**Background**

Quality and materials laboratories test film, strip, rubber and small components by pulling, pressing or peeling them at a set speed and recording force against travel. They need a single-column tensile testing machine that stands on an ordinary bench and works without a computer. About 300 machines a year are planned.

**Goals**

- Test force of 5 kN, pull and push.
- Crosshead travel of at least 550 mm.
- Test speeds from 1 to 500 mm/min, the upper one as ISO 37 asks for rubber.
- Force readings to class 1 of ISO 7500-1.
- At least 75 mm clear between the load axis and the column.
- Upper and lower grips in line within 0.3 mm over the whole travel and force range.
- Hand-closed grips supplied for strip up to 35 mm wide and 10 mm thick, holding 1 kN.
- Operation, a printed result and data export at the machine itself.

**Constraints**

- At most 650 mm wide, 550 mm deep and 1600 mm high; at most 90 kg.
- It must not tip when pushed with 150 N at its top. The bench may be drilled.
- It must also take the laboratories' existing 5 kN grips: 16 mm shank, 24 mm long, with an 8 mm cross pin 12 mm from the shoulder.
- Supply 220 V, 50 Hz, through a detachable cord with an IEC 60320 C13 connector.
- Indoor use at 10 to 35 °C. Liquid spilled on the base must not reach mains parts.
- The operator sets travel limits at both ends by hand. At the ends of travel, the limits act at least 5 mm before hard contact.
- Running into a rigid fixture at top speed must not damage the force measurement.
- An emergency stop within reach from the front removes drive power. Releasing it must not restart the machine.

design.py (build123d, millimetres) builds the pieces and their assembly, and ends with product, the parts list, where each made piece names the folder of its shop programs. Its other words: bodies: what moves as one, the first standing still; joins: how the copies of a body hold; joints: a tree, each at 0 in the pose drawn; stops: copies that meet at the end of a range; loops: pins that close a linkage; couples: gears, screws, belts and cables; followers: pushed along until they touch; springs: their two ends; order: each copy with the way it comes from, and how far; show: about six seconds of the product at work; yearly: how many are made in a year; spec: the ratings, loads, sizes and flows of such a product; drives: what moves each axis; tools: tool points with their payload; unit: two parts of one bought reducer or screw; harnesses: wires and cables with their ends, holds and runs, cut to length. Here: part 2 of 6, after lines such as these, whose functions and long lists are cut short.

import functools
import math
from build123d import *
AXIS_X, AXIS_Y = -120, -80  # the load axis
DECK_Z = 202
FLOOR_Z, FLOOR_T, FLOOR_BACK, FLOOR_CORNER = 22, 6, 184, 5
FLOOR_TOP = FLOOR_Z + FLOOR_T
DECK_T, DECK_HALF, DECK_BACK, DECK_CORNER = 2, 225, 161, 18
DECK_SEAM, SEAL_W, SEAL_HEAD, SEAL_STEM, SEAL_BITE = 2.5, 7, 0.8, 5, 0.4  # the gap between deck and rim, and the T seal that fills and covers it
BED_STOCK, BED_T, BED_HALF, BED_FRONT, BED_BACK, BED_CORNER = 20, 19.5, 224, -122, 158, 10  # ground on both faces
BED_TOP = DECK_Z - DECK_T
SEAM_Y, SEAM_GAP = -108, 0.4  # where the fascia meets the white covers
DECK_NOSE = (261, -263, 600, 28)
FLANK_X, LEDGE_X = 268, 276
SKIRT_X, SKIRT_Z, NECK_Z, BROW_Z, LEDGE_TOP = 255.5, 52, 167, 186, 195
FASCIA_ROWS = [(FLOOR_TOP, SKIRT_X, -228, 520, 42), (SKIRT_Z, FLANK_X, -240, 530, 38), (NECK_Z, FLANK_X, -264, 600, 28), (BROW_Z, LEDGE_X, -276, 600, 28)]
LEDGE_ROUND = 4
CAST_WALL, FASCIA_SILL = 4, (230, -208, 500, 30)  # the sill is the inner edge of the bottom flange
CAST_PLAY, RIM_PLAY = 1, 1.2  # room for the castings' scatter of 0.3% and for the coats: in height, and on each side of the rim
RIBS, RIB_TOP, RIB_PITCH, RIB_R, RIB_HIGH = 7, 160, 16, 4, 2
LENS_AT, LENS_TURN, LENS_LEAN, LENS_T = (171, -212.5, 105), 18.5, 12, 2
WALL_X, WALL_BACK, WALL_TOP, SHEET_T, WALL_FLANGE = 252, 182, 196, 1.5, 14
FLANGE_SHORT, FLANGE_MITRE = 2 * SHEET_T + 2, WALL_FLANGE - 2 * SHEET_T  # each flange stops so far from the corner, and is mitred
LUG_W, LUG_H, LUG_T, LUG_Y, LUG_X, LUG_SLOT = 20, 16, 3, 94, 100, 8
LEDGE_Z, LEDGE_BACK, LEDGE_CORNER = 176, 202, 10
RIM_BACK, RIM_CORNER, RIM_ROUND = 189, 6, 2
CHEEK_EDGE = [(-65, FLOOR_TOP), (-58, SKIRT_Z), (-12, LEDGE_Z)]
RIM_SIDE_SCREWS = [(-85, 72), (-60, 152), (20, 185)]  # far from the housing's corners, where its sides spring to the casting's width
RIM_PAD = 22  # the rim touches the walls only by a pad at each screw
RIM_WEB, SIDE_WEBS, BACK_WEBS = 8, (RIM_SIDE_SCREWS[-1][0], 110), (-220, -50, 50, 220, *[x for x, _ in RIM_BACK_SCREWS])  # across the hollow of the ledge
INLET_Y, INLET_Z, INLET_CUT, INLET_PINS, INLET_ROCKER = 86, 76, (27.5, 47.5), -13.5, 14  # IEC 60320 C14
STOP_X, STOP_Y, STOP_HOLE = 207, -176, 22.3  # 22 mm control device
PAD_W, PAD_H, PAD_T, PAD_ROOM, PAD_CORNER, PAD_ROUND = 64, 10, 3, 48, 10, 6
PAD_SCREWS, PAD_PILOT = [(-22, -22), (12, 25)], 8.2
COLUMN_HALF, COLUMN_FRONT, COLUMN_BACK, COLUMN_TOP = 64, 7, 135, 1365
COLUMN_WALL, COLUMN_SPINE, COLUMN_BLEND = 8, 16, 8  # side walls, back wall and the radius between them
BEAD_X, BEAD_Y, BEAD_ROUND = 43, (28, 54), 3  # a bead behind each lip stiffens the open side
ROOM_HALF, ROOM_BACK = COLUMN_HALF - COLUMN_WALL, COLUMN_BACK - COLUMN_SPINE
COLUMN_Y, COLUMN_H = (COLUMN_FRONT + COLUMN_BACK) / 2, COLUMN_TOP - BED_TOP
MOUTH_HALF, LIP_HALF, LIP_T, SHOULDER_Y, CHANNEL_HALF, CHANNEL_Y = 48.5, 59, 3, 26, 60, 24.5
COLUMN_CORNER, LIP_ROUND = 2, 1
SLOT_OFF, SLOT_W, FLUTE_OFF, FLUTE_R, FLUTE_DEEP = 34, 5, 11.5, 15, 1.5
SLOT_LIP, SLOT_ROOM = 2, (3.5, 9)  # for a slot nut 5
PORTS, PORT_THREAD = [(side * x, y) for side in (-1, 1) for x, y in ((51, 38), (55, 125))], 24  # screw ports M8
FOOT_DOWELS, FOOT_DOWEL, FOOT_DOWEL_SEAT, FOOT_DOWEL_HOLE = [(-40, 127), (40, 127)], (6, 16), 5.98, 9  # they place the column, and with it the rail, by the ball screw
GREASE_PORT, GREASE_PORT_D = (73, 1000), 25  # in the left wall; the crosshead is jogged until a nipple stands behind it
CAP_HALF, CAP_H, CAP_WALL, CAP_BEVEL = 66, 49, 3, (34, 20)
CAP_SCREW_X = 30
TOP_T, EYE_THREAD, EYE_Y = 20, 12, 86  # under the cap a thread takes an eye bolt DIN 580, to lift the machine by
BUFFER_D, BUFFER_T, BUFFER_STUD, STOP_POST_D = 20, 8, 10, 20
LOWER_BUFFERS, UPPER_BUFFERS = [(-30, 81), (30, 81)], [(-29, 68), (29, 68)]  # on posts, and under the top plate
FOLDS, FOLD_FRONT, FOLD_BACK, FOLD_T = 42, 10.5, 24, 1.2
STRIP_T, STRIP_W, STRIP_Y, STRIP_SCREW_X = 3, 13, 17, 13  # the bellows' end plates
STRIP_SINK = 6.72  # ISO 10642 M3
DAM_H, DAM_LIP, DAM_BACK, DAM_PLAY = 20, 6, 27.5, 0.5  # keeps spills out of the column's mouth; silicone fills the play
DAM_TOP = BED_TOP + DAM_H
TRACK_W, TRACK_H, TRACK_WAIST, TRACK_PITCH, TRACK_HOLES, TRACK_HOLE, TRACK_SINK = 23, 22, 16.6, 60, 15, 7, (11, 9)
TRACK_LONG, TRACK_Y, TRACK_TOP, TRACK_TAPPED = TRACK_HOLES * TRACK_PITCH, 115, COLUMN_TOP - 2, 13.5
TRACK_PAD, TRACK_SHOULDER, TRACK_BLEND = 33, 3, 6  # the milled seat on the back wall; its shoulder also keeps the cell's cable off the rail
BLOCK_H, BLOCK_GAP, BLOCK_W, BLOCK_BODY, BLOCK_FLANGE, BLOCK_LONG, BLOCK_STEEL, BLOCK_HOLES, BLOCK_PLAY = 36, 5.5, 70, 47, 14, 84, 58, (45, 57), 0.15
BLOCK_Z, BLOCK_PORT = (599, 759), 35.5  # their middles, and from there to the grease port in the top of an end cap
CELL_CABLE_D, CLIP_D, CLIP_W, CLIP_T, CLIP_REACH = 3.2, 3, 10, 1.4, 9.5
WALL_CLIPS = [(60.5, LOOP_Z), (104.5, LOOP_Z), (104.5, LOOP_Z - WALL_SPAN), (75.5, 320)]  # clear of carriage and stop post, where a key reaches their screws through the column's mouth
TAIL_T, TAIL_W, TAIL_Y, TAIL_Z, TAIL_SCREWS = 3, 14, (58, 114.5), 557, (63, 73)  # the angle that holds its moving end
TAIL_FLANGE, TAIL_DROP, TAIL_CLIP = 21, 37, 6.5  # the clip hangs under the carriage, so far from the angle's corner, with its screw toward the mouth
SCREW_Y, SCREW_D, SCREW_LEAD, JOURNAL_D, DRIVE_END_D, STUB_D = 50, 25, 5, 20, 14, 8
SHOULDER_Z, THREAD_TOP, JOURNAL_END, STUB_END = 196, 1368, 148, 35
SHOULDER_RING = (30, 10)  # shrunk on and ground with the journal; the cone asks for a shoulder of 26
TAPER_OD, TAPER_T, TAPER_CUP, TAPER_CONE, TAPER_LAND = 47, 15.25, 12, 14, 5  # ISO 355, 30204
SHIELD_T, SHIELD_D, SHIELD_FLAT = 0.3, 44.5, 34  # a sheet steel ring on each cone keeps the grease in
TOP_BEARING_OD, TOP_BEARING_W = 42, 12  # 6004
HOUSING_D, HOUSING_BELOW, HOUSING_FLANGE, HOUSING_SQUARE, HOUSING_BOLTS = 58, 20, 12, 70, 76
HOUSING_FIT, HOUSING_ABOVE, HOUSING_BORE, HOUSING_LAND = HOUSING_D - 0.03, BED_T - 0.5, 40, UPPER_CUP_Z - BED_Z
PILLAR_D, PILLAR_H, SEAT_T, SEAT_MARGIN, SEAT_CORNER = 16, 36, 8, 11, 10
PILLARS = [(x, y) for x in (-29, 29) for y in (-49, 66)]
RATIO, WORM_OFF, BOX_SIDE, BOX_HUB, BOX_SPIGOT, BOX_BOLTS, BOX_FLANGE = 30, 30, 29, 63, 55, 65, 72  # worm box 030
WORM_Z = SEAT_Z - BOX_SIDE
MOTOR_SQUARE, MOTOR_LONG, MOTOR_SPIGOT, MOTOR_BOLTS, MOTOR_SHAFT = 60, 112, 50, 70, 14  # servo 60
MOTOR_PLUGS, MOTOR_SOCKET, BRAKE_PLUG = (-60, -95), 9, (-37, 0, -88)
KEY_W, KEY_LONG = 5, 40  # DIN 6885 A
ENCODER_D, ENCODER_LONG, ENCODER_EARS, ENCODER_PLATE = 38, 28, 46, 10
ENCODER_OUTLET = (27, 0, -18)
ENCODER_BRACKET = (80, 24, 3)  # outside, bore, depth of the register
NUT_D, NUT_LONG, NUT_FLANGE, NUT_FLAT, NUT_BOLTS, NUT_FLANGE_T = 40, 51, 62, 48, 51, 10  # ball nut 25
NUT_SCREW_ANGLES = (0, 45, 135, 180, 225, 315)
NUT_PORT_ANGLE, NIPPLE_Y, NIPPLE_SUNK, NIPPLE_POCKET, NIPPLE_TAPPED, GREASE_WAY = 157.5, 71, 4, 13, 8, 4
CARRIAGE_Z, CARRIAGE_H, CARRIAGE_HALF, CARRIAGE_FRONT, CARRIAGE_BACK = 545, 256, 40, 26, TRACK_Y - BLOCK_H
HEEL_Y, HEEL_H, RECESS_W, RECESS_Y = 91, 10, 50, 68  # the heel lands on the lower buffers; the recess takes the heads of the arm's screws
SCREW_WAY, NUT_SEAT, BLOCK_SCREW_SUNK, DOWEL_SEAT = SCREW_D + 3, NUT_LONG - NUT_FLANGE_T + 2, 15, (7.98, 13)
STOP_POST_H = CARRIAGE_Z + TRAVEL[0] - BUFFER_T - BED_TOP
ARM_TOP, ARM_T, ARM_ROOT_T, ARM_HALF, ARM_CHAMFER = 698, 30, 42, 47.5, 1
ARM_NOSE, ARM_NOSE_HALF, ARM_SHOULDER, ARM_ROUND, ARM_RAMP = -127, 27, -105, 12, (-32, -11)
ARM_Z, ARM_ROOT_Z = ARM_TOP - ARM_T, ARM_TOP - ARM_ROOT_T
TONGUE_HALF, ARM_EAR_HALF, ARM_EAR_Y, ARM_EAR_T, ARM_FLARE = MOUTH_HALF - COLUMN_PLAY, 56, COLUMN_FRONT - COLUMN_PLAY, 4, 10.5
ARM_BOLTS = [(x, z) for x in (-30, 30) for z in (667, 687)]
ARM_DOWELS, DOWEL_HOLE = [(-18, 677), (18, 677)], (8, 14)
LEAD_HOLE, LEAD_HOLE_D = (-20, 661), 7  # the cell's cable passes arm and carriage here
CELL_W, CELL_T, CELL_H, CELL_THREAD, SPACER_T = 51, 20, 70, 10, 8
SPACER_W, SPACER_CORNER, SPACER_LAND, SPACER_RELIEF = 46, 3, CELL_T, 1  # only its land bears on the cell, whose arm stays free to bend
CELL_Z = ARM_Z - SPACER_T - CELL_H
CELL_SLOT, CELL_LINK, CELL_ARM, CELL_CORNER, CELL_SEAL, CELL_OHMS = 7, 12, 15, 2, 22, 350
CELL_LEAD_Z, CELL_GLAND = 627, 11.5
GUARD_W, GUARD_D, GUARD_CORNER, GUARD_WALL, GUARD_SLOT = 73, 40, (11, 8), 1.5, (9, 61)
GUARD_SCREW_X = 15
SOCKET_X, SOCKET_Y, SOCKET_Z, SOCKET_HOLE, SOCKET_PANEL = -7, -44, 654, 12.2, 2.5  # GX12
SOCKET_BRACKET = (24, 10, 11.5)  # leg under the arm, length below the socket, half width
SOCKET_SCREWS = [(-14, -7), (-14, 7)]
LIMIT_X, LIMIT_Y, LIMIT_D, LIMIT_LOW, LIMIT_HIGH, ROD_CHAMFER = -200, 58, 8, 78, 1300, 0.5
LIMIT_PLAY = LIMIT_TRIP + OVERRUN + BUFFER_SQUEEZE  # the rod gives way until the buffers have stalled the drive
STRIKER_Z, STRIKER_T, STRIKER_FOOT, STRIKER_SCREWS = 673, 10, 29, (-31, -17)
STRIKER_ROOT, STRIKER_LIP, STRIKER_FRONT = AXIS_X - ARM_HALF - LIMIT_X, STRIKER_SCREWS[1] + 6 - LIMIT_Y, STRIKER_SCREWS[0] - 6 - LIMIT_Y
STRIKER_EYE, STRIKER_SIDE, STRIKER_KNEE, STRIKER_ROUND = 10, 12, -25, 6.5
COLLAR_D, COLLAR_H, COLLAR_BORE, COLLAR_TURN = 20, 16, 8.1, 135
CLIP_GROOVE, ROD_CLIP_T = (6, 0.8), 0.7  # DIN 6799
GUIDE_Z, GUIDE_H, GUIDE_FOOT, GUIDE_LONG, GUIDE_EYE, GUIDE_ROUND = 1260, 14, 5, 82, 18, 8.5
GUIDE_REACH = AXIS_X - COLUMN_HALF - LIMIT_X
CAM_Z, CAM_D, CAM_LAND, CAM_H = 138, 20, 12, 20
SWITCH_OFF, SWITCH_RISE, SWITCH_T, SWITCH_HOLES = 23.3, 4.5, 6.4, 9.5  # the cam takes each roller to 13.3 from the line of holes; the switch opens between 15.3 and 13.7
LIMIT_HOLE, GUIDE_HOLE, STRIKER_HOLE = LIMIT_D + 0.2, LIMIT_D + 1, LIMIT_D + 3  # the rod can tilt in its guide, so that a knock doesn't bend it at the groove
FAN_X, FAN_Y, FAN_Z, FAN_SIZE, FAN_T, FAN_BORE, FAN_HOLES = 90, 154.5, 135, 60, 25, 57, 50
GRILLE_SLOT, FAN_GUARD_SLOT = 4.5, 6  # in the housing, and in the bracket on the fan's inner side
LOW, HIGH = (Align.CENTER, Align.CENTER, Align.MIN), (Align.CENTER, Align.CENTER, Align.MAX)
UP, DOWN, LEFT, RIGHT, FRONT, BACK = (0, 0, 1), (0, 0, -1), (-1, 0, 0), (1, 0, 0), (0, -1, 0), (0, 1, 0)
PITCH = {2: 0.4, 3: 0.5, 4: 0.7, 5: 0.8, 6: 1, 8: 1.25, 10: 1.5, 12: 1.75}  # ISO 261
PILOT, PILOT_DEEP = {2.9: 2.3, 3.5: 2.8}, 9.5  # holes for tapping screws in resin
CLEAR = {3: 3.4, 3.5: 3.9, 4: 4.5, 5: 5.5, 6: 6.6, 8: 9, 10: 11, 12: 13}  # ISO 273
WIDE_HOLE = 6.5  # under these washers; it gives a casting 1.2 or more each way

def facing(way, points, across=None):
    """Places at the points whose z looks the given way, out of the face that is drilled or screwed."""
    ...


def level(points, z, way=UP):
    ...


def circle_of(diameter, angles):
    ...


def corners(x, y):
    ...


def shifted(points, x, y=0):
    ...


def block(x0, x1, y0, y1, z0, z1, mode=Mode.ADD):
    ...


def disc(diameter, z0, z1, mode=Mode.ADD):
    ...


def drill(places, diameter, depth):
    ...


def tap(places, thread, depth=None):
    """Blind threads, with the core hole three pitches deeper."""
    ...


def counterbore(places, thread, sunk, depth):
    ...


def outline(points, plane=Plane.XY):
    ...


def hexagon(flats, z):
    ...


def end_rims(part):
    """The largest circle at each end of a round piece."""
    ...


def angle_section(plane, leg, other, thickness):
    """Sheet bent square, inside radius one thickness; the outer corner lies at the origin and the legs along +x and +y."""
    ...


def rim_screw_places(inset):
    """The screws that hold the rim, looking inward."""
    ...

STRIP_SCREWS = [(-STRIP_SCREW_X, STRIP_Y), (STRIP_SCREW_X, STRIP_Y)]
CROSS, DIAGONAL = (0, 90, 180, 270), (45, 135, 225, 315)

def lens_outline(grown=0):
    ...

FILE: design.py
def make_lens():
    with BuildPart() as lens:
        extrude(lens_outline(), LENS_T)
    return lens.part


INLET = facing(RIGHT, [(WALL_X, INLET_Y, INLET_Z)], UP)[0]


def fan_grille(slot):
    with BuildSketch() as grille:
        for x in range(-24, 25, 8):
            with Locations((x, 0)):
                SlotOverall(round(2 * math.sqrt(28**2 - x**2)), slot, rotation=90)
    return grille.sketch


def make_housing():
    """Sides and back in one folded sheet, with a flange turned in at the foot of each."""
    front = SEAM_Y + SEAM_GAP
    with BuildPart() as housing:
        with BuildSketch(Plane.XY.offset(FLOOR_TOP + 2 * SHEET_T)):
            RectangleRounded(2 * WALL_X, 2 * WALL_BACK, 2 * SHEET_T)
            RectangleRounded(2 * (WALL_X - SHEET_T), 2 * (WALL_BACK - SHEET_T), SHEET_T, mode=Mode.SUBTRACT)
        extrude(amount=WALL_TOP - FLOOR_TOP - 2 * SHEET_T)
        block(-300, 300, -300, front, 0, DECK_Z, Mode.SUBTRACT)
        long, wide = WALL_BACK - FLANGE_SHORT - front, WALL_X - FLANGE_SHORT
        for at, inward, along, length in (((-WALL_X, front + long), RIGHT, FRONT, long), ((WALL_X, front), LEFT, BACK, long), ((wide, WALL_BACK), FRONT, LEFT, 2 * wide)):
            extrude(angle_section(Plane((*at, FLOOR_TOP), inward, along), WALL_FLANGE, 4 * SHEET_T, SHEET_T), length, along)
        root = [Vector(WALL_X - 2 * SHEET_T, WALL_BACK - FLANGE_SHORT), Vector(WALL_X - FLANGE_SHORT, WALL_BACK - 2 * SHEET_T)]
        with BuildSketch(Plane.XY.offset(FLOOR_TOP)):
            Polygon(*root, *[p - (FLANGE_MITRE, FLANGE_MITRE) for p in root[::-1]], align=None)
            mirror(about=Plane.YZ)
        extrude(amount=SHEET_T, dir=UP, mode=Mode.SUBTRACT)
        with Locations(INLET):
            Box(*INLET_CUT, 2 * SHEET_T, mode=Mode.SUBTRACT)
        with BuildSketch(Plane.XZ.offset(-WALL_BACK)):
            with Locations((FAN_X, FAN_Z)):
                add(fan_grille(GRILLE_SLOT))
        extrude(amount=SHEET_T, mode=Mode.SUBTRACT)
        drill(rim_screw_places(SHEET_T), WIDE_HOLE, SHEET_T)
    return housing.part


def make_housing_lug():
    with BuildPart() as lug:
        block(-FLOOR_T / 2 - 2, LUG_H - FLOOR_T / 2 - 2, -LUG_W / 2, LUG_W / 2, -LUG_T, 0)
        disc(3, -LUG_T, 0, Mode.SUBTRACT)
    return lug.part


def cheek_block(wall=0):
    """Both cheeks and all that lies between them; or, set in by a wall, their hollow, which is open toward the fascia."""
    side = [(half - wall, z) for z, half, *_ in FASCIA_ROWS] + [(LEDGE_X - wall, LEDGE_TOP - CAST_WALL)]
    edge = shifted([*CHEEK_EDGE, (CHEEK_EDGE[-1][0], DECK_Z)], -wall)
    with BuildPart() as cheeks:
        with BuildSketch(Plane.XZ):
            Polygon((0, FLOOR_TOP), *side, (0, side[-1][1]), align=None)
            if not wall:
                with Locations(*[(FLANK_X + RIB_HIGH - RIB_R, RIB_TOP - k * RIB_PITCH) for k in range(RIBS)]):
                    Circle(RIB_R)
            mirror(about=Plane.YZ)
        extrude(amount=-SEAM_Y, dir=FRONT)
        extrude(outline([*edge, (0, DECK_Z), (0, FLOOR_TOP)], Plane.YZ), LEDGE_X, both=True, mode=Mode.SUBTRACT)
    return cheeks.part


def ledge_plan(z, inset):
    with BuildSketch(Plane.XY.offset(z)) as plan:
        RectangleRounded(2 * (LEDGE_X - inset), 2 * (LEDGE_BACK - inset), LEDGE_CORNER - inset)
    return plan.sketch


def make_rim():
    """The white casting round the deck: a step, a ledge that is hollow from below, and a hollow, ribbed cheek down each side."""
    front, chamfered = SEAM_Y + RIM_PLAY, (LEDGE_X - FLANK_X) * (BROW_Z - LEDGE_Z) / (BROW_Z - NECK_Z)
    half, back = WALL_X + RIM_PLAY, WALL_BACK + RIM_PLAY
    with BuildPart() as pocket:
        block(-half, half, SEAM_Y, back, 0, WALL_TOP)
        with Locations(*rim_screw_places(0)):
            Box(RIM_PAD, RIM_PAD, RIM_PLAY, align=HIGH, mode=Mode.SUBTRACT)
        block(-LEDGE_X, LEDGE_X, SEAM_Y, back, 0, FLOOR_TOP + CAST_PLAY)
    with BuildPart() as hollows:
        extrude(ledge_plan(LEDGE_Z, chamfered + CAST_WALL), LEDGE_TOP - CAST_WALL - LEDGE_Z)
        split(bisect_by=Plane.XZ.offset(-CHEEK_EDGE[-1][0] - CAST_WALL), keep=Keep.BOTTOM)
        block(-half - CAST_WALL, half + CAST_WALL, SEAM_Y, back + CAST_WALL, 0, DECK_Z, Mode.SUBTRACT)
        add(cheek_block(CAST_WALL))
        with Locations(*[(0, y) for y in SIDE_WEBS]):
            Box(2 * LEDGE_X, RIM_WEB, DECK_Z, align=LOW, mode=Mode.SUBTRACT)
        with Locations(*[(x, WALL_BACK) for x in BACK_WEBS]):
            Box(RIM_WEB, WALL_BACK, DECK_Z, align=LOW, mode=Mode.SUBTRACT)
        for y, z in RIM_SIDE_SCREWS[:2]:  # bosses in the cheeks
            block(-LEDGE_X, LEDGE_X, y - RIM_WEB / 2, 0, z - RIM_WEB / 2, z + RIM_WEB / 2, Mode.SUBTRACT)
    with BuildPart() as rim:
        loft([ledge_plan(LEDGE_Z, chamfered), ledge_plan(BROW_Z, 0)], ruled=True)
        extrude(ledge_plan(BROW_Z, 0), LEDGE_TOP - BROW_Z)
        fillet(rim.edges().group_by(Axis.Z)[-1], LEDGE_ROUND)
        with BuildSketch(Plane.XY.offset(LEDGE_TOP)):
            RectangleRounded(2 * DECK_NOSE[0], 2 * RIM_BACK, RIM_CORNER)
        extrude(amount=DECK_Z - LEDGE_TOP)
        fillet(rim.edges().group_by(Axis.Z)[-1], RIM_ROUND)
        add(cheek_block())
        split(bisect_by=Plane.XZ.offset(-front), keep=Keep.BOTTOM)
        add(pocket.part, mode=Mode.SUBTRACT)
        add(hollows.part, mode=Mode.SUBTRACT)
        with BuildSketch():
            RectangleRounded(2 * (DECK_HALF + DECK_SEAM), 2 * (DECK_BACK + DECK_SEAM), DECK_CORNER + DECK_SEAM)
        extrude(amount=DECK_Z, mode=Mode.SUBTRACT)
        drill(rim_screw_places(0), PILOT[3.5], PILOT_DEEP)
    return rim.part


def make_stop_pad():
    with BuildPart() as pad:
        with BuildSketch():
            RectangleRounded(PAD_W, PAD_W, PAD_CORNER)
        extrude(amount=PAD_H)
        fillet(pad.edges().group_by(Axis.Z)[-1], PAD_ROUND)
        disc(PAD_ROOM, 0, PAD_H - PAD_T, Mode.SUBTRACT)
        disc(STOP_HOLE, 0, PAD_H, Mode.SUBTRACT)
        drill(level(PAD_SCREWS, 0, DOWN), PILOT[2.9], PAD_PILOT)
    return pad.part


# ================================================================ column
def column_section(stock=0):
    """An extrusion, open in front, with channels for the bellows, two nut slots and two flutes a side, four screw ports, and the rail's seat, on which so much stock is left."""
    lip, (bead_front, bead_back) = COLUMN_FRONT + LIP_T, BEAD_Y
    slots = [(COLUMN_HALF, COLUMN_Y - SLOT_OFF), (COLUMN_HALF, COLUMN_Y + SLOT_OFF)]
    with BuildSketch() as section:
        Polygon((MOUTH_HALF, COLUMN_FRONT), (LIP_HALF, COLUMN_FRONT), (COLUMN_HALF, SHOULDER_Y), (COLUMN_HALF, COLUMN_BACK), (0, COLUMN_BACK), (0, ROOM_BACK), (ROOM_HALF, ROOM_BACK),
                (ROOM_HALF, bead_back), (BEAD_X, bead_back), (BEAD_X, bead_front + MOUTH_HALF - BEAD_X), (MOUTH_HALF, bead_front),
                (MOUTH_HALF, CHANNEL_Y), (CHANNEL_HALF, CHANNEL_Y), (LIP_HALF - LIP_T, lip), (MOUTH_HALF, lip), align=None)
        fillet(section.vertices().sort_by_distance((COLUMN_HALF, COLUMN_BACK))[0], COLUMN_CORNER)
        fillet(section.vertices().sort_by_distance((ROOM_HALF, ROOM_BACK))[0], COLUMN_BLEND)
        fillet(section.vertices().filter_by_position(Axis.Y, bead_back - 1, bead_back + 1), BEAD_ROUND)
        fillet(section.vertices().group_by(Axis.Y)[0], LIP_ROUND)
        with Locations(*PORTS[2:]):
            Circle((8 - PITCH[8]) / 2, mode=Mode.SUBTRACT)
        with Locations(*slots):
            Rectangle(2 * SLOT_LIP, SLOT_W, align=(Align.MAX, Align.CENTER), mode=Mode.SUBTRACT)
            with Locations((-SLOT_LIP, 0)):
                Rectangle(*SLOT_ROOM, align=(Align.MAX, Align.CENTER), mode=Mode.SUBTRACT)
        with Locations(*[(COLUMN_HALF + FLUTE_R - FLUTE_DEEP, COLUMN_Y + y) for y in (-FLUTE_OFF, FLUTE_OFF)]):
            Circle(FLUTE_R, mode=Mode.SUBTRACT)
        mirror(about=Plane.YZ)
        with Locations((-TRACK_PAD / 2, ROOM_BACK)):
            Rectangle(TRACK_PAD, ROOM_BACK - TRACK_Y + stock, align=(Align.MIN, Align.MAX))
            Rectangle((TRACK_PAD - TRACK_W) / 2 + stock, ROOM_BACK - TRACK_Y + TRACK_SHOULDER, align=(Align.MIN, Align.MAX))
        fillet(section.vertices().sort_by_distance((-TRACK_PAD / 2, ROOM_BACK))[0], TRACK_BLEND)
    return section.sketch


def clip_seats(x, points, drop=0):
    """Cable clips on a face that looks to the right, with their legs toward the column's middle."""
    return [facing(RIGHT, [(x, y, z - drop)], FRONT if y > COLUMN_Y else BACK)[0] for y, z in points]


TRACK = facing(FRONT, [(0, TRACK_Y, TRACK_TOP - TRACK_LONG - BED_TOP)], UP)[0]
TRACK_SCREWS = [((k + 0.5) * TRACK_PITCH, 0) for k in range(TRACK_HOLES)]
TRACK_THREADS = [TRACK * place for place in level(TRACK_SCREWS, 0)]
WALL_THREADS = [seat * level([(CLIP_REACH, 0)], -COLUMN_WALL, DOWN)[0] for seat in clip_seats(-ROOM_HALF, WALL_CLIPS, BED_TOP)]
WALL_PORT = facing(LEFT, [(-COLUMN_HALF, GREASE_PORT[0], GREASE_PORT[1] - BED_TOP)])[0]


def make_column():
    with BuildPart() as column:
        extrude(column_section(), COLUMN_H, UP)
        drill(level(PORTS, COLUMN_H) + level(PORTS, 0, DOWN), 8, PORT_THREAD)
        drill(level(FOOT_DOWELS, 0, DOWN), FOOT_DOWEL[0], FOOT_DOWEL_HOLE)
        tap(TRACK_THREADS, 6, TRACK_TAPPED)
        drill(WALL_THREADS, 4, COLUMN_WALL)
        drill([WALL_PORT], GREASE_PORT_D, COLUMN_WALL)
    return column.part


def make_port_plug():
    with BuildPart() as plug:
        disc(GREASE_PORT_D + 4, 0, 1)
        disc(GREASE_PORT_D - 2, -7, 0)
        chamfer(end_rims(plug), 0.6)
        for z in (-2, -4, -6):
            disc(GREASE_PORT_D + 0.5, z, z + 0.6)  # ribs, which fold back in the hole
        disc(GREASE_PORT_D - 4.5, -7, 0, Mode.SUBTRACT)
    return plug.part


def track_section(play=0):
    """The rail runs along x, and its foot lies on z = 0."""
    half, waist = TRACK_W / 2, TRACK_WAIST / 2
    side = [(half, 0), (half, 10), (waist, 12.8), (waist, 15), (half, 17.6), (half, TRACK_H - 1), (half - 1, TRACK_H)]
    with BuildSketch(Plane.YZ) as section:
        Polygon(*side, *[(-y, z) for y, z in side[::-1]], align=None)
        if play:
            offset(amount=play, kind=Kind.INTERSECTION)
    return section.sketch


def make_guide_rail():
    with BuildPart() as rail:
        extrude(track_section(), TRACK_LONG, RIGHT)
        drill(level(TRACK_SCREWS, TRACK_H), TRACK_HOLE, TRACK_H)
        drill(level(TRACK_SCREWS, TRACK_H), *TRACK_SINK)
    return rail.part


def make_guide_block():
    with BuildPart() as runner:
        block(-BLOCK_LONG / 2, BLOCK_LONG / 2, -BLOCK_BODY / 2, BLOCK_BODY / 2, BLOCK_GAP, BLOCK_H)
        block(-BLOCK_STEEL / 2, BLOCK_STEEL / 2, -BLOCK_W / 2, BLOCK_W / 2, BLOCK_H - BLOCK_FLANGE, BLOCK_H)
        extrude(track_section(BLOCK_PLAY), BLOCK_LONG, both=True, mode=Mode.SUBTRACT)
        drill(level(corners(*BLOCK_HOLES), BLOCK_H), 8, BLOCK_FLANGE)
        drill(level([(BLOCK_PORT, 0)], BLOCK_H), GREASE_WAY, BLOCK_H - TRACK_H)
    return runner.part


def make_stop_post():
    with BuildPart() as post:
        disc(STOP_POST_D, 0, STOP_POST_H)
        chamfer(end_rims(post), 0.5)
        tap(level([(0, 0)], STOP_POST_H), 6)
        tap(level([(0, 0)], 0, DOWN), 8)
    return post.part


TOP_HALF = CAP_HALF - CAP_WALL


def make_top_plate():
    with BuildPart() as plate:
        block(0.5 - TOP_HALF, TOP_HALF - 0.5, COLUMN_Y - TOP_HALF + 0.5, COLUMN_Y + TOP_HALF, 0, TOP_T)
        chamfer(plate.edges().filter_by(Axis.Z), 2)
        drill(level([(0, SCREW_Y)], TOP_T), TOP_BEARING_OD, TOP_T)
        drill(level(PORTS, TOP_T), CLEAR[8], TOP_T)
        drill(level([(0, EYE_Y)], TOP_T), EYE_THREAD, TOP_T)
        tap(level(UPPER_BUFFERS, 0, DOWN), 6)
        tap(level(STRIP_SCREWS, 0, DOWN), 3)
        tap(facing(BACK, [(x, COLUMN_Y + TOP_HALF, TOP_T / 2) for x in (-CAP_SCREW_X, CAP_SCREW_X)]), 4)
    return plate.part


def make_column_cap():
    run, drop = CAP_BEVEL
    with BuildPart() as cap:
        for wall, mode in ((0, Mode.ADD), (CAP_WALL, Mode.SUBTRACT)):
            half, top = CAP_HALF - wall, CAP_H - wall
            with BuildSketch(Plane.YZ):
                Polygon((-half, 0), (half, 0), (half, CAP_H - drop - wall / 2), (CAP_HALF - run - wall / 3, top), (-half, top), align=None)
            extrude(amount=half, both=True, mode=mode)
        drill(facing(BACK, [(x, CAP_HALF, TOP_T / 2) for x in (-CAP_SCREW_X, CAP_SCREW_X)]), CLEAR[4], CAP_WALL)
    return cap.part


def make_buffer():
    with BuildPart() as buffer:
        disc(BUFFER_D, 0, BUFFER_T)
        fillet(end_rims(buffer)[1], 1.5)
        disc(6, -BUFFER_STUD, 0)
    return buffer.part


def bellows(length):
    """A flat pleated apron whose edges run in the column's channels; each end fold is bonded to a plate, and punched so that a key reaches the plate's screws."""
    step = (length - 2) / (2 * FOLDS)
    folds = [(FOLD_FRONT if k % 2 else FOLD_BACK - FOLD_T, 1 + k * step) for k in range(2 * FOLDS + 1)]
    narrow, wide = LIP_HALF - LIP_T - 0.5, CHANNEL_HALF - 0.7
    with BuildPart() as apron:
        with BuildSketch(Plane.YZ):
            Polygon((FOLD_BACK, 0), (FOLD_FRONT, 0), (FOLD_FRONT, 0.6), (FOLD_BACK - FOLD_T, 0.6), *folds, (FOLD_BACK - FOLD_T, length - 0.6), (FOLD_FRONT, length - 0.6), (FOLD_FRONT, length), (FOLD_BACK, length),
                    *[(y + FOLD_T, z) for y, z in folds[::-1]], align=None)
        extrude(amount=COLUMN_HALF, both=True)
        extrude(outline([(-narrow, FOLD_FRONT - 0.2), (narrow, FOLD_FRONT - 0.2), (wide, FOLD_BACK + 0.2), (-wide, FOLD_BACK + 0.2)]), length, UP, mode=Mode.INTERSECT)
        drill(level(STRIP_SCREWS, 0, DOWN) + level(STRIP_SCREWS, length), STRIP_SINK, FOLD_T / 2)
    return apron.part


def make_mouth_dam():
    """Fills the foot of the column's mouth and carries the lower bellows; the lip at its back turns what runs down them to the front."""
    half, front, back = MOUTH_HALF - DAM_PLAY, COLUMN_FRONT + LIP_T + DAM_PLAY, CHANNEL_Y - DAM_PLAY
    side = [(half, COLUMN_FRONT), (half, front), (LIP_HALF - LIP_T - DAM_PLAY, front), (CHANNEL_HALF - 2 * DAM_PLAY, back), (half, back), (half, DAM_BACK)]
    with BuildPart() as dam:
        extrude(outline(side + [(-x, y) for x, y in side[::-1]]), DAM_H, UP)
        block(-half, half, CHANNEL_Y, DAM_BACK, 0, DAM_H + DAM_LIP)
        tap(level(STRIP_SCREWS, DAM_H), 3)
    return dam.part


def make_lower_bellows():
    return bellows(ARM_ROOT_Z - DAM_TOP - 2 * STRIP_T)


def make_upper_bellows():
    return bellows(COLUMN_TOP - ARM_TOP - 2 * STRIP_T)


def make_bellows_plate():
    with BuildPart() as plate:
        Box(2 * TONGUE_HALF, STRIP_W, STRIP_T, align=LOW)
        with Locations((-STRIP_SCREW_X, 0, STRIP_T), (STRIP_SCREW_X, 0, STRIP_T)):
            CounterSinkHole(CLEAR[3] / 2, STRIP_SINK / 2, counter_sink_angle=90)
    return plate.part


# ================================================================ drive
def housing_flange():
    with BuildSketch() as flange:
        RectangleRounded(HOUSING_SQUARE, HOUSING_SQUARE, 8, rotation=45)
    return flange.sketch


def make_bearing_housing():
    """Holds the two taper bearings back to back; z = 0 is the face that seats under the bed."""
    with BuildPart() as housing:
        extrude(housing_flange(), HOUSING_FLANGE, DOWN)
        disc(HOUSING_FIT, -HOUSING_BELOW, HOUSING_ABOVE)
        chamfer(end_rims(housing), 1)
        disc(TAPER_OD, HOUSING_LAND, BED_T, Mode.SUBTRACT)
        disc(TAPER_OD, -HOUSING_BELOW, HOUSING_LAND - TAPER_LAND, Mode.SUBTRACT)
        disc(HOUSING_BORE, -HOUSING_BELOW, BED_T, Mode.SUBTRACT)
        drill(level(circle_of(HOUSING_BOLTS, CROSS), 0), CLEAR[8], HOUSING_FLANGE)
    return housing.part


def make_pillar():
    with BuildPart() as pillar:
        disc(PILLAR_D, 0, PILLAR_H)
        chamfer(end_rims(pillar), 0.5)
        disc(CLEAR[8], 0, PILLAR_H, Mode.SUBTRACT)
    return pillar.part


def make_reducer_seat():
    (x0, y0), (x1, y1) = PILLARS[0], PILLARS[-1]
    with BuildPart() as seat:
        block(x0 - SEAT_MARGIN, x1 + SEAT_MARGIN, y0 - SEAT_MARGIN, y1 + SEAT_MARGIN, 0, SEAT_T)
        fillet(seat.edges().filter_by(Axis.Z), SEAT_CORNER)
        disc(BOX_SPIGOT, 0, SEAT_T, Mode.SUBTRACT)
        drill(level(PILLARS, SEAT_T), CLEAR[8], SEAT_T)
        drill(level(circle_of(BOX_BOLTS, CROSS), SEAT_T), CLEAR[6], SEAT_T)
    return seat.part


def make_encoder_bracket():
    outside, bore, register = ENCODER_BRACKET
    with BuildPart() as bracket:
        disc(outside, -ENCODER_PLATE, 0)
        chamfer(end_rims(bracket), 0.5)
        disc(BOX_SPIGOT, -register, 0, Mode.SUBTRACT)
        disc(bore, -ENCODER_PLATE, 0, Mode.SUBTRACT)
        drill(level(circle_of(BOX_BOLTS, (0, 180)), 0), CLEAR[6], ENCODER_PLATE)
        drill(level(circle_of(ENCODER_EARS, (90, 270)), 0), 3, ENCODER_PLATE)
    return bracket.part


def make_ball_screw():
    """Bought with its ends machined; z = 0 is the shoulder on the upper taper bearing."""
    long, hub = THREAD_TOP - SHOULDER_Z, WORM_Z - SHOULDER_Z
    with BuildPart() as screw:
        disc(SCREW_D, 0, long)
        disc(SHOULDER_RING[0], 0, SHOULDER_RING[1])
        disc(JOURNAL_D, JOURNAL_END - SHOULDER_Z, long + 16)
        disc(DRIVE_END_D, hub - BOX_HUB / 2 + 1, 0)
        disc(STUB_D, STUB_END - SHOULDER_Z, 0)
        chamfer(end_rims(screw), 0.5)
        with BuildSketch(Plane.XY.offset(long + TOP_BEARING_W)):  # DIN 471 groove
            Circle(JOURNAL_D)
            Circle(19 / 2, mode=Mode.SUBTRACT)
        extrude(amount=1.3, mode=Mode.SUBTRACT)
        with BuildSketch(Plane((DRIVE_END_D / 2 - 3, 0, hub), UP, RIGHT)):
            SlotOverall(KEY_LONG, KEY_W)
        extrude(amount=KEY_W, mode=Mode.SUBTRACT)
    return screw.part


NUT_PORT = Rot(0, 0, NUT_PORT_ANGLE) * facing(RIGHT, [(NUT_FLANGE / 2, 0, -NUT_FLANGE_T / 2)], (0, -1, -1))[0]


def make_ball_nut():
    with BuildPart() as nut:
        disc(NUT_FLANGE, -NUT_FLANGE_T, 0)
        Box(NUT_FLANGE, NUT_FLAT, 2 * NUT_FLANGE_T, mode=Mode.INTERSECT)
        disc(NUT_D - 0.02, 0, NUT_LONG - NUT_FLANGE_T)
        chamfer(nut.edges().sort_by(Axis.Z)[-1], 0.8)
        disc(SCREW_D + 0.4, -NUT_FLANGE_T, NUT_LONG, Mode.SUBTRACT)
        drill(level(circle_of(NUT_BOLTS, NUT_SCREW_ANGLES), 0), CLEAR[6], NUT_FLANGE_T)
        drill([NUT_PORT], 6, 7)
        drill([NUT_PORT], GREASE_WAY, NUT_FLANGE / 2)
    return nut.part


def make_key():
    with BuildPart() as key:
        with BuildSketch():
            SlotOverall(KEY_LONG, KEY_W)
        extrude(amount=KEY_W)
    return key.part


def make_taper_cup():
    with BuildPart() as cup:
        revolve(outline([(18.2, 0), (TAPER_OD / 2 - 1, 0), (TAPER_OD / 2, 1), (TAPER_OD / 2, TAPER_CUP), (21, TAPER_CUP)], Plane.XZ), Axis.Z)
    return cup.part


def make_taper_cone():
    with BuildPart() as cone:  # inner ring, rollers and cage as their envelope
        revolve(outline([(JOURNAL_D / 2, TAPER_T - TAPER_CONE), (18.45, TAPER_T - TAPER_CONE), (20.95, TAPER_CUP), (16.5, 13), (16.5, TAPER_T), (JOURNAL_D / 2, TAPER_T)], Plane.XZ), Axis.Z)
    return cone.part


def make_bearing_shield():
    """Clamped with the cone; its lip runs on the cup's face."""
    bore, flat, rim, top = JOURNAL_D / 2, SHIELD_FLAT / 2, SHIELD_D / 2, TAPER_T + SHIELD_T
    with BuildPart() as shield:
        revolve(outline([(bore, TAPER_T), (flat, TAPER_T), (rim - SHIELD_T, TAPER_CONE), (rim - SHIELD_T, TAPER_CUP), (rim, TAPER_CUP), (rim, TAPER_CONE + SHIELD_T), (flat, top), (bore, top)], Plane.XZ), Axis.Z)
    return shield.part


def make_lock_nut():
    with BuildPart() as nut:
        disc(32, 0, 10)
        chamfer(end_rims(nut)[0], 2.5)
        disc(JOURNAL_D, 0, 10, Mode.SUBTRACT)
        with PolarLocations(16, 3, 60):
            Box(4, 4, 30, mode=Mode.SUBTRACT)
    return nut.part


def make_circlip():
    with BuildPart() as clip:
        with BuildSketch():
            with Locations((0, 0.5)):
                Circle(11.6)
            with Locations((0, -11)):
                RectangleRounded(11.6, 5, 1)
            Circle(19 / 2, mode=Mode.SUBTRACT)
            Rectangle(3.6, 20, align=(Align.CENTER, Align.MAX), mode=Mode.SUBTRACT)
            with Locations((-3.8, -11.2), (3.8, -11.2)):
                Circle(1, mode=Mode.SUBTRACT)
        extrude(amount=1.2)
    return clip.part


WORM_INPUT = facing(RIGHT, [(BOX_FLANGE, WORM_OFF, 0)], BACK)[0]


def make_reducer_case():
    """The output runs along z through the origin, the worm along x behind it."""
    with BuildPart() as case:
        block(-40, 40, -40, 57, -22, 22)
        for y0, y1 in ((-40, -34.5), (51.5, 57)):
            block(-40, 40, y0, y1, -28, 28)  # feet
        disc(75, -BOX_SIDE, BOX_SIDE)
        disc(BOX_SPIGOT - 0.04, -BOX_HUB / 2, BOX_HUB / 2)
        with Locations(WORM_INPUT):
            Cylinder(20, BOX_FLANGE - 40, align=HIGH)
            Box(MOTOR_SQUARE, MOTOR_SQUARE, 12, align=HIGH)
        drill([WORM_INPUT], MOTOR_SPIGOT, 4)
        drill([WORM_INPUT], 22.4, BOX_FLANGE + 34)
        drill([WORM_INPUT * p for p in level(circle_of(MOTOR_BOLTS, DIAGONAL), 0)], 5, 12)
        disc(22.8, -BOX_HUB, BOX_HUB, Mode.SUBTRACT)
        disc(42, -8.1, 8.1, Mode.SUBTRACT)
        drill(level(circle_of(BOX_BOLTS, CROSS), BOX_SIDE) + level(circle_of(BOX_BOLTS, CROSS), -BOX_SIDE, DOWN), 6, 12)
    return case.part


def make_reducer_shaft():
    with BuildPart() as shaft:
        Cylinder(11.2, BOX_HUB)
        Cylinder(WORM_OFF - 11.2, 16)  # the worm wheel, to its roots
        Cylinder(DRIVE_END_D / 2, BOX_HUB, mode=Mode.SUBTRACT)
        block(0, DRIVE_END_D / 2 + 2.3, -KEY_W / 2, KEY_W / 2, -BOX_HUB, BOX_HUB, Mode.SUBTRACT)
    return shaft.part


def make_reducer_worm():
    with BuildPart() as worm:
        disc(22, -BOX_FLANGE - 33.7, -5)
        disc(MOTOR_SHAFT, -31, 0, Mode.SUBTRACT)
        block(-MOTOR_SHAFT / 2 - 2.3, 0, -KEY_W / 2, KEY_W / 2, -31, 0, Mode.SUBTRACT)
    return worm.part


def make_motor_case():
    """The flange lies on z = 0, the shaft points to +z and the plugs to +y."""
    bolts = circle_of(MOTOR_BOLTS, DIAGONAL)
    with BuildPart() as case:
        Box(MOTOR_SQUARE, MOTOR_SQUARE, MOTOR_LONG, align=HIGH)
        chamfer(case.edges().filter_by(Axis.Z), 3.5)
        drill(level(bolts, -7.5), 11, MOTOR_LONG)
        drill(level(bolts, 0), CLEAR[5], 7.5)
        disc(MOTOR_SPIGOT - 0.02, 0, 3)
        with Locations(*[(0, MOTOR_SQUARE / 2, z) for z in MOTOR_PLUGS]):
            Box(18, 2 * MOTOR_SOCKET, 18)  # sockets for power and feedback
        with Locations(BRAKE_PLUG):
            Box(15, 14, 18, align=LOW)  # angled socket for the brake
        disc(MOTOR_SHAFT + 0.2, -90, 3, Mode.SUBTRACT)
        disc(29, -50.1, -19.9, Mode.SUBTRACT)
    return case.part


def make_motor_shaft():
    with BuildPart() as shaft:
        disc(MOTOR_SHAFT, -85, 30)
        chamfer(end_rims(shaft), 0.5)
        disc(28, -50, -20)  # rotor
        block(-KEY_W / 2, KEY_W / 2, 0, MOTOR_SHAFT / 2 + 2, 8, 27)
    return shaft.part


def make_encoder_case():
    with BuildPart() as case:
        disc(ENCODER_D, -ENCODER_LONG, -0.5)
        Box(10, ENCODER_EARS + 8, 0.5, align=HIGH)  # spring plate
        with Locations(*facing(RIGHT, [ENCODER_OUTLET])):
            Cylinder(5, 10, align=HIGH)  # cable outlet
        disc(12.2, -ENCODER_LONG, 0, Mode.SUBTRACT)
        drill(level(circle_of(ENCODER_EARS, (90, 270)), 0), CLEAR[3], 0.5)
    return case.part


ENCODER_SET = facing(LEFT, [(-STUB_D / 2 - 5, 0, -ENCODER_LONG - 3)])[0]

def make_encoder_shaft():
    with BuildPart() as shaft:
        disc(12, -ENCODER_LONG - 1, -1)
        disc(18, -ENCODER_LONG - 6, -ENCODER_LONG - 0.3)  # collar
        drill([ENCODER_SET], 3, 9)
        disc(STUB_D, -ENCODER_LONG - 6, 0, Mode.SUBTRACT)
    return shaft.part


# ================================================================ crosshead
BLOCK_SEATS = [facing(FRONT, [(0, TRACK_Y, z - CARRIAGE_Z)], way)[0] for z, way in zip(BLOCK_Z, (UP, DOWN))]  # their grease ports look toward each other
BLOCK_SCREWS = [seat * place for seat in BLOCK_SEATS for place in level(corners(*BLOCK_HOLES), TRACK_Y - CARRIAGE_FRONT)]
BLOCK_FEEDS = [seat * level([(BLOCK_PORT, 0)], BLOCK_H, DOWN)[0] for seat in BLOCK_SEATS]
NIPPLE_SEATS = facing(LEFT, [(NIPPLE_SUNK - CARRIAGE_HALF, NIPPLE_Y, feed.position.Z) for feed in BLOCK_FEEDS], UP)
NIPPLE_WAY, RECESS_Z = CARRIAGE_HALF - NIPPLE_SUNK + GREASE_WAY / 2, (ARM_BOLTS[0][1] + ARM_BOLTS[1][1]) / 2 - CARRIAGE_Z
TAIL_THREADS = facing(LEFT, [(-CARRIAGE_HALF, y, TAIL_Z - CARRIAGE_Z) for y in TAIL_SCREWS])


def on_carriage(points):
    return facing(FRONT, [(x, CARRIAGE_FRONT, z - CARRIAGE_Z) for x, z in points])


def make_carriage():
    """A bar round the ball screw, with the arm on its front, both blocks on its back and the nut in its foot; each block is greased from its left side."""
    thick = CARRIAGE_BACK - CARRIAGE_FRONT
    with BuildPart() as carriage:
        block(-CARRIAGE_HALF, CARRIAGE_HALF, CARRIAGE_FRONT, CARRIAGE_BACK, 0, CARRIAGE_H)
        block(-CARRIAGE_HALF, CARRIAGE_HALF, CARRIAGE_BACK, HEEL_Y, 0, HEEL_H)
        block(-CARRIAGE_HALF, CARRIAGE_HALF, RECESS_Y, CARRIAGE_BACK, RECESS_Z - RECESS_W / 2, RECESS_Z + RECESS_W / 2, Mode.SUBTRACT)
        drill(level([(0, SCREW_Y)], CARRIAGE_H), SCREW_WAY, CARRIAGE_H)
        drill(level([(0, SCREW_Y)], 0, DOWN), NUT_D, NUT_SEAT)
        tap(level(shifted(circle_of(NUT_BOLTS, NUT_SCREW_ANGLES), 0, SCREW_Y), 0, DOWN), 6)
        counterbore(BLOCK_SCREWS, 8, BLOCK_SCREW_SUNK, thick)
        drill([seat * Pos(0, 0, NIPPLE_SUNK) for seat in NIPPLE_SEATS], NIPPLE_POCKET, NIPPLE_SUNK)
        drill(NIPPLE_SEATS, 6, NIPPLE_TAPPED)
        drill(NIPPLE_SEATS, 6 - PITCH[6], NIPPLE_WAY)
        drill(BLOCK_FEEDS, GREASE_WAY, CARRIAGE_BACK - NIPPLE_Y)
        tap(TAIL_THREADS, 4)
        drill(on_carriage(ARM_BOLTS), CLEAR[10], thick)
        drill(on_carriage(ARM_DOWELS), *DOWEL_SEAT)
        drill(on_carriage([LEAD_HOLE]), LEAD_HOLE_D, thick)
    return carriage.part


def make_clip_plate():
    """Screwed to the carriage's left side, it reaches back and down, and turns in behind the lower block; the origin is its corner, level with those screws."""
    front, back = TAIL_Y
    with BuildPart() as plate:
        extrude(angle_section(Plane((0, 0, TAIL_W / 2), RIGHT, DOWN), TAIL_FLANGE, back - front, TAIL_T), TAIL_DROP + TAIL_W, DOWN)
        block(0, TAIL_T, front - back, -TAIL_FLANGE, -TAIL_DROP - TAIL_W / 2, -TAIL_W / 2, Mode.SUBTRACT)
        drill(facing(LEFT, [(0, y - back, 0) for y in TAIL_SCREWS]), CLEAR[4], TAIL_T)
        drill(facing(BACK, [(TAIL_CLIP + CLIP_REACH, 0, -TAIL_DROP)]), 4, TAIL_T)
    return plate.part


def arm_plan():
    """It flares into an ear before each lip of the column."""
    ear = ARM_EAR_Y - ARM_EAR_T
    flare = ear - math.sqrt(ARM_FLARE**2 - (ARM_HALF + ARM_FLARE - ARM_EAR_HALF) ** 2)
    with BuildSketch() as plan:
        with BuildLine():
            Polyline((ARM_EAR_HALF, ear), (ARM_EAR_HALF, CARRIAGE_FRONT), (0, CARRIAGE_FRONT), (0, ARM_NOSE), (ARM_NOSE_HALF, ARM_NOSE), (ARM_HALF, ARM_SHOULDER), (ARM_HALF, flare))
            RadiusArc((ARM_HALF, flare), (ARM_EAR_HALF, ear), ARM_FLARE)
        make_face()
        mirror(about=Plane.YZ)
        fillet(plan.vertices().group_by(Axis.Y)[1], ARM_ROUND)
    return plan.sketch


def make_arm():
    """z = 0 is its top face."""
    on_root = lambda points: facing(BACK, [(x, CARRIAGE_FRONT, z - ARM_TOP) for x, z in points])
    with BuildPart() as arm:
        extrude(arm_plan(), ARM_ROOT_T, DOWN)
        chamfer(arm.edges().group_by(Axis.Z)[-1], ARM_CHAMFER)
        for side in (-1, 1):  # leaves the tongue that passes the column's mouth
            block(side * TONGUE_HALF, side * ARM_EAR_HALF, ARM_EAR_Y, CARRIAGE_FRONT, -ARM_ROOT_T, 0, Mode.SUBTRACT)
        with BuildSketch(Plane.YZ):
            Polygon((ARM_NOSE, -ARM_T), (ARM_RAMP[0], -ARM_T), (ARM_RAMP[1], -ARM_ROOT_T), (ARM_NOSE, -ARM_ROOT_T), align=None)
        extrude(amount=ARM_HALF, both=True, mode=Mode.SUBTRACT)
        drill(level([(0, AXIS_Y)], 0), CLEAR[CELL_THREAD], ARM_T)
        tap(on_root(ARM_BOLTS), 10)
        drill(on_root(ARM_DOWELS), *DOWEL_HOLE)
        drill(on_root([LEAD_HOLE]), LEAD_HOLE_D, CARRIAGE_FRONT - ARM_RAMP[0])
        tap(level(STRIP_SCREWS, 0) + level(STRIP_SCREWS, -ARM_ROOT_T, DOWN), 3)
        tap(level(shifted(SOCKET_SCREWS, SOCKET_X, SOCKET_Y), -ARM_T, DOWN), 3)
        tap(facing(LEFT, [(-ARM_HALF, y, STRIKER_Z + STRIKER_T / 2 - ARM_TOP) for y in STRIKER_SCREWS]), 4)
    return arm.part


def guard_section(inset):
    (cut_x, cut_y), x, y = GUARD_CORNER, GUARD_W / 2, GUARD_D / 2
    quarter = [(x, y - cut_y), (x - cut_x, y)]
    with BuildSketch() as section:
        Polygon(*quarter, *[(-a, b) for a, b in quarter[::-1]], *[(-a, -b) for a, b in quarter], *[(a, -b) for a, b in quarter[::-1]], align=None)
        fillet(section.vertices(), 6)
        if inset:
            offset(amount=-inset)
    return section.sketch


def make_cell_guard():
    wide, long = GUARD_SLOT
    with BuildPart() as guard:
        extrude(guard_section(0), CELL_H + SPACER_T, UP)
        extrude(guard_section(GUARD_WALL), CELL_H + SPACER_T, UP, mode=Mode.SUBTRACT)
        with BuildSketch(Plane.YZ):
            SlotOverall(2 * long, wide, rotation=90)
        extrude(amount=GUARD_W, mode=Mode.SUBTRACT)
        drill(facing(BACK, [(x, GUARD_D / 2, CELL_H + SPACER_T / 2) for x in (-GUARD_SCREW_X, GUARD_SCREW_X)]), CLEAR[3], GUARD_WALL)
    return guard.part


SPACER_THREADS = facing(BACK, [(x, GUARD_D / 2 - GUARD_WALL, SPACER_T / 2) for x in (-GUARD_SCREW_X, GUARD_SCREW_X)])


def spacer_plan():
    with BuildSketch(Plane.XY.offset(SPACER_RELIEF)) as plan:
        RectangleRounded(SPACER_W, GUARD_D - 2 * GUARD_WALL - 0.1, SPACER_CORNER)
    return plan.sketch


def make_cell_spacer():
    with BuildPart() as spacer:
        extrude(spacer_plan(), SPACER_T - SPACER_RELIEF)
        disc(SPACER_LAND, 0, SPACER_RELIEF)
        disc(CLEAR[CELL_THREAD], 0, SPACER_T, Mode.SUBTRACT)
        tap(SPACER_THREADS, 3)
    return spacer.part


CELL_MIDDLE = facing(FRONT, [(0, 0, CELL_H / 2)], RIGHT)[0]
CELL_PORT = facing(RIGHT, [(CELL_W / 2, 0, CELL_LEAD_Z - CELL_Z)], UP)[0]
CELL_ENDS = level([(0, 0)], CELL_H) + level([(0, 0)], 0, DOWN)


def make_load_cell():
    """An S whose middle bar holds the gauges behind a welded lid on each side; the lead leaves by a gland at its fixed end."""
    with BuildPart() as cell:
        with BuildSketch(Plane(CELL_MIDDLE)):
            RectangleRounded(CELL_W, CELL_H, CELL_CORNER)
            with Locations(*[(-side * CELL_LINK, side * ((CELL_H - CELL_SLOT) / 2 - CELL_ARM)) for side in (-1, 1)]):
                SlotOverall(CELL_W, CELL_SLOT, mode=Mode.SUBTRACT)
        extrude(amount=CELL_T / 2, both=True)
        drill([CELL_MIDDLE * place for place in level([(0, 0)], CELL_T / 2) + level([(0, 0)], -CELL_T / 2, DOWN)], CELL_SEAL, 1)
        drill(CELL_ENDS, CELL_THREAD, CELL_ARM)
        with Locations(CELL_PORT):
            Cylinder(3, CELL_GLAND, align=LOW)
        extrude(CELL_PORT * hexagon(8, 0), CELL_GLAND - 3)
    return cell.part


def make_socket_bracket():
    """Hangs under the arm; the origin is the socket's middle on the outer face."""
    drop, (leg, below, half) = ARM_Z - SOCKET_Z, SOCKET_BRACKET
    with BuildPart() as bracket:
        extrude(angle_section(Plane((0, 0, drop), LEFT, FRONT), leg, drop + below, SOCKET_PANEL), half, both=True)
        drill(facing(RIGHT, [(0, 0, 0)]), SOCKET_HOLE, SOCKET_PANEL)
        drill(level(SOCKET_SCREWS, drop), CLEAR[3], SOCKET_PANEL)
    return bracket.part


SOCKET_CUPS, SOCKET_TAIL = circle_of(5.5, range(0, 360, 72)), 9  # solder cups


def make_cell_socket():
    with BuildPart() as socket:
        disc(15, -2, 0)
        disc(12, -6.5, 9.5)
        disc(9.6, 1, 9.5, Mode.SUBTRACT)
        with Locations(*SOCKET_CUPS):
            disc(1.4, -SOCKET_TAIL, 0)
    return socket.part


def make_cell_plug():
    with BuildPart() as plug:
        disc(15, 3.5, 13)
        disc(12, 3.5, 8.5, Mode.SUBTRACT)
        disc(9.3, 0, 34)
        disc(13, 13, 28)
    return plug.part


# ================================================================ travel limits
CLIP_Z = (GUIDE_Z - LIMIT_PLAY - ROD_CLIP_T, GUIDE_Z + GUIDE_H + LIMIT_PLAY)


def make_limit_rod():
    with BuildPart() as rod:
        disc(LIMIT_D, 0, LIMIT_HIGH - LIMIT_LOW)
        chamfer(end_rims(rod), ROD_CHAMFER)
        with BuildSketch(*[Plane.XY.offset(z - LIMIT_LOW) for z in CLIP_Z]):
            Circle(LIMIT_D)
            Circle(CLIP_GROOVE[0] / 2, mode=Mode.SUBTRACT)
        extrude(amount=CLIP_GROOVE[1], mode=Mode.SUBTRACT)
    return rod.part


def make_limit_stop():
    with BuildPart() as stop:
        disc(COLLAR_D, 0, COLLAR_H)
        chamfer(end_rims(stop), 0.5)
        disc(COLLAR_BORE, 0, COLLAR_H, Mode.SUBTRACT)
        drill(facing(RIGHT, [(COLLAR_D / 2, 0, COLLAR_H / 2)]), 4, COLLAR_D / 2)
    return stop.part


def make_limit_cam():
    ramp = (CAM_H - CAM_LAND) / 2
    with BuildPart() as cam:
        Cylinder(CAM_D / 2, CAM_H)
        chamfer(end_rims(cam), ramp)
        Cylinder(COLLAR_BORE / 2, CAM_H, mode=Mode.SUBTRACT)
        drill(facing(LEFT, [(-CAM_D / 2, 0, 0)]), 4, CAM_D / 2)
    return cam.part


STRIKER_HOLES = facing(RIGHT, [(STRIKER_ROOT, y - LIMIT_Y, STRIKER_T / 2) for y in STRIKER_SCREWS])
GUIDE_HOLES = facing(RIGHT, [(GUIDE_REACH, COLUMN_Y - LIMIT_Y + y, GUIDE_H / 2) for y in (-SLOT_OFF, SLOT_OFF)])


def make_striker():
    """Reaches from the arm's left side round the column's lip to the limit rod; the origin lies on the rod."""
    root, heel, eye = STRIKER_ROOT, STRIKER_ROOT - STRIKER_FOOT, STRIKER_EYE
    with BuildPart() as striker:
        with BuildSketch() as plan:
            Polygon((root, STRIKER_FRONT), (root, STRIKER_LIP), (STRIKER_SIDE, STRIKER_LIP), (STRIKER_SIDE, eye), (-eye, eye), (-eye, -eye), (heel, STRIKER_KNEE), (heel, STRIKER_FRONT), align=None)
            fillet(plan.vertices().filter_by(lambda v: v.X < root - 1 and v.Y > STRIKER_FRONT), STRIKER_ROUND)
            Circle(STRIKER_HOLE / 2, mode=Mode.SUBTRACT)
        extrude(amount=STRIKER_T)
        drill(STRIKER_HOLES, CLEAR[4], STRIKER_FOOT)
    return striker.part


def make_rod_guide():
    with BuildPart() as guide:
        with BuildSketch() as plan:
            with Locations((GUIDE_REACH, COLUMN_Y - LIMIT_Y)):
                Rectangle(GUIDE_FOOT, GUIDE_LONG, align=(Align.MAX, Align.CENTER))
            with Locations((GUIDE_REACH, 0)):
                Rectangle(GUIDE_REACH, GUIDE_EYE, align=(Align.MAX, Align.CENTER))
            fillet(plan.vertices().group_by(Axis.X)[1].filter_by(lambda v: abs(v.Y) < GUIDE_EYE), GUIDE_ROUND)
            Circle(GUIDE_EYE / 2)
            Circle(GUIDE_HOLE / 2, mode=Mode.SUBTRACT)
        extrude(amount=GUIDE_H)
        drill(GUIDE_HOLES, CLEAR[4], GUIDE_FOOT)
    return guide.part


def make_slot_nut():
    with BuildPart() as nut:
        Box(16, 8.5, 3, align=HIGH)
        disc(4, -3, 0, Mode.SUBTRACT)
    return nut.part


SWITCHES = [facing(LEFT, [(SWITCH_T / 2, -way * SWITCH_OFF, way * SWITCH_RISE)], (0, 0, way))[0] for way in (1, -1)]  # about the cam: upper, lower
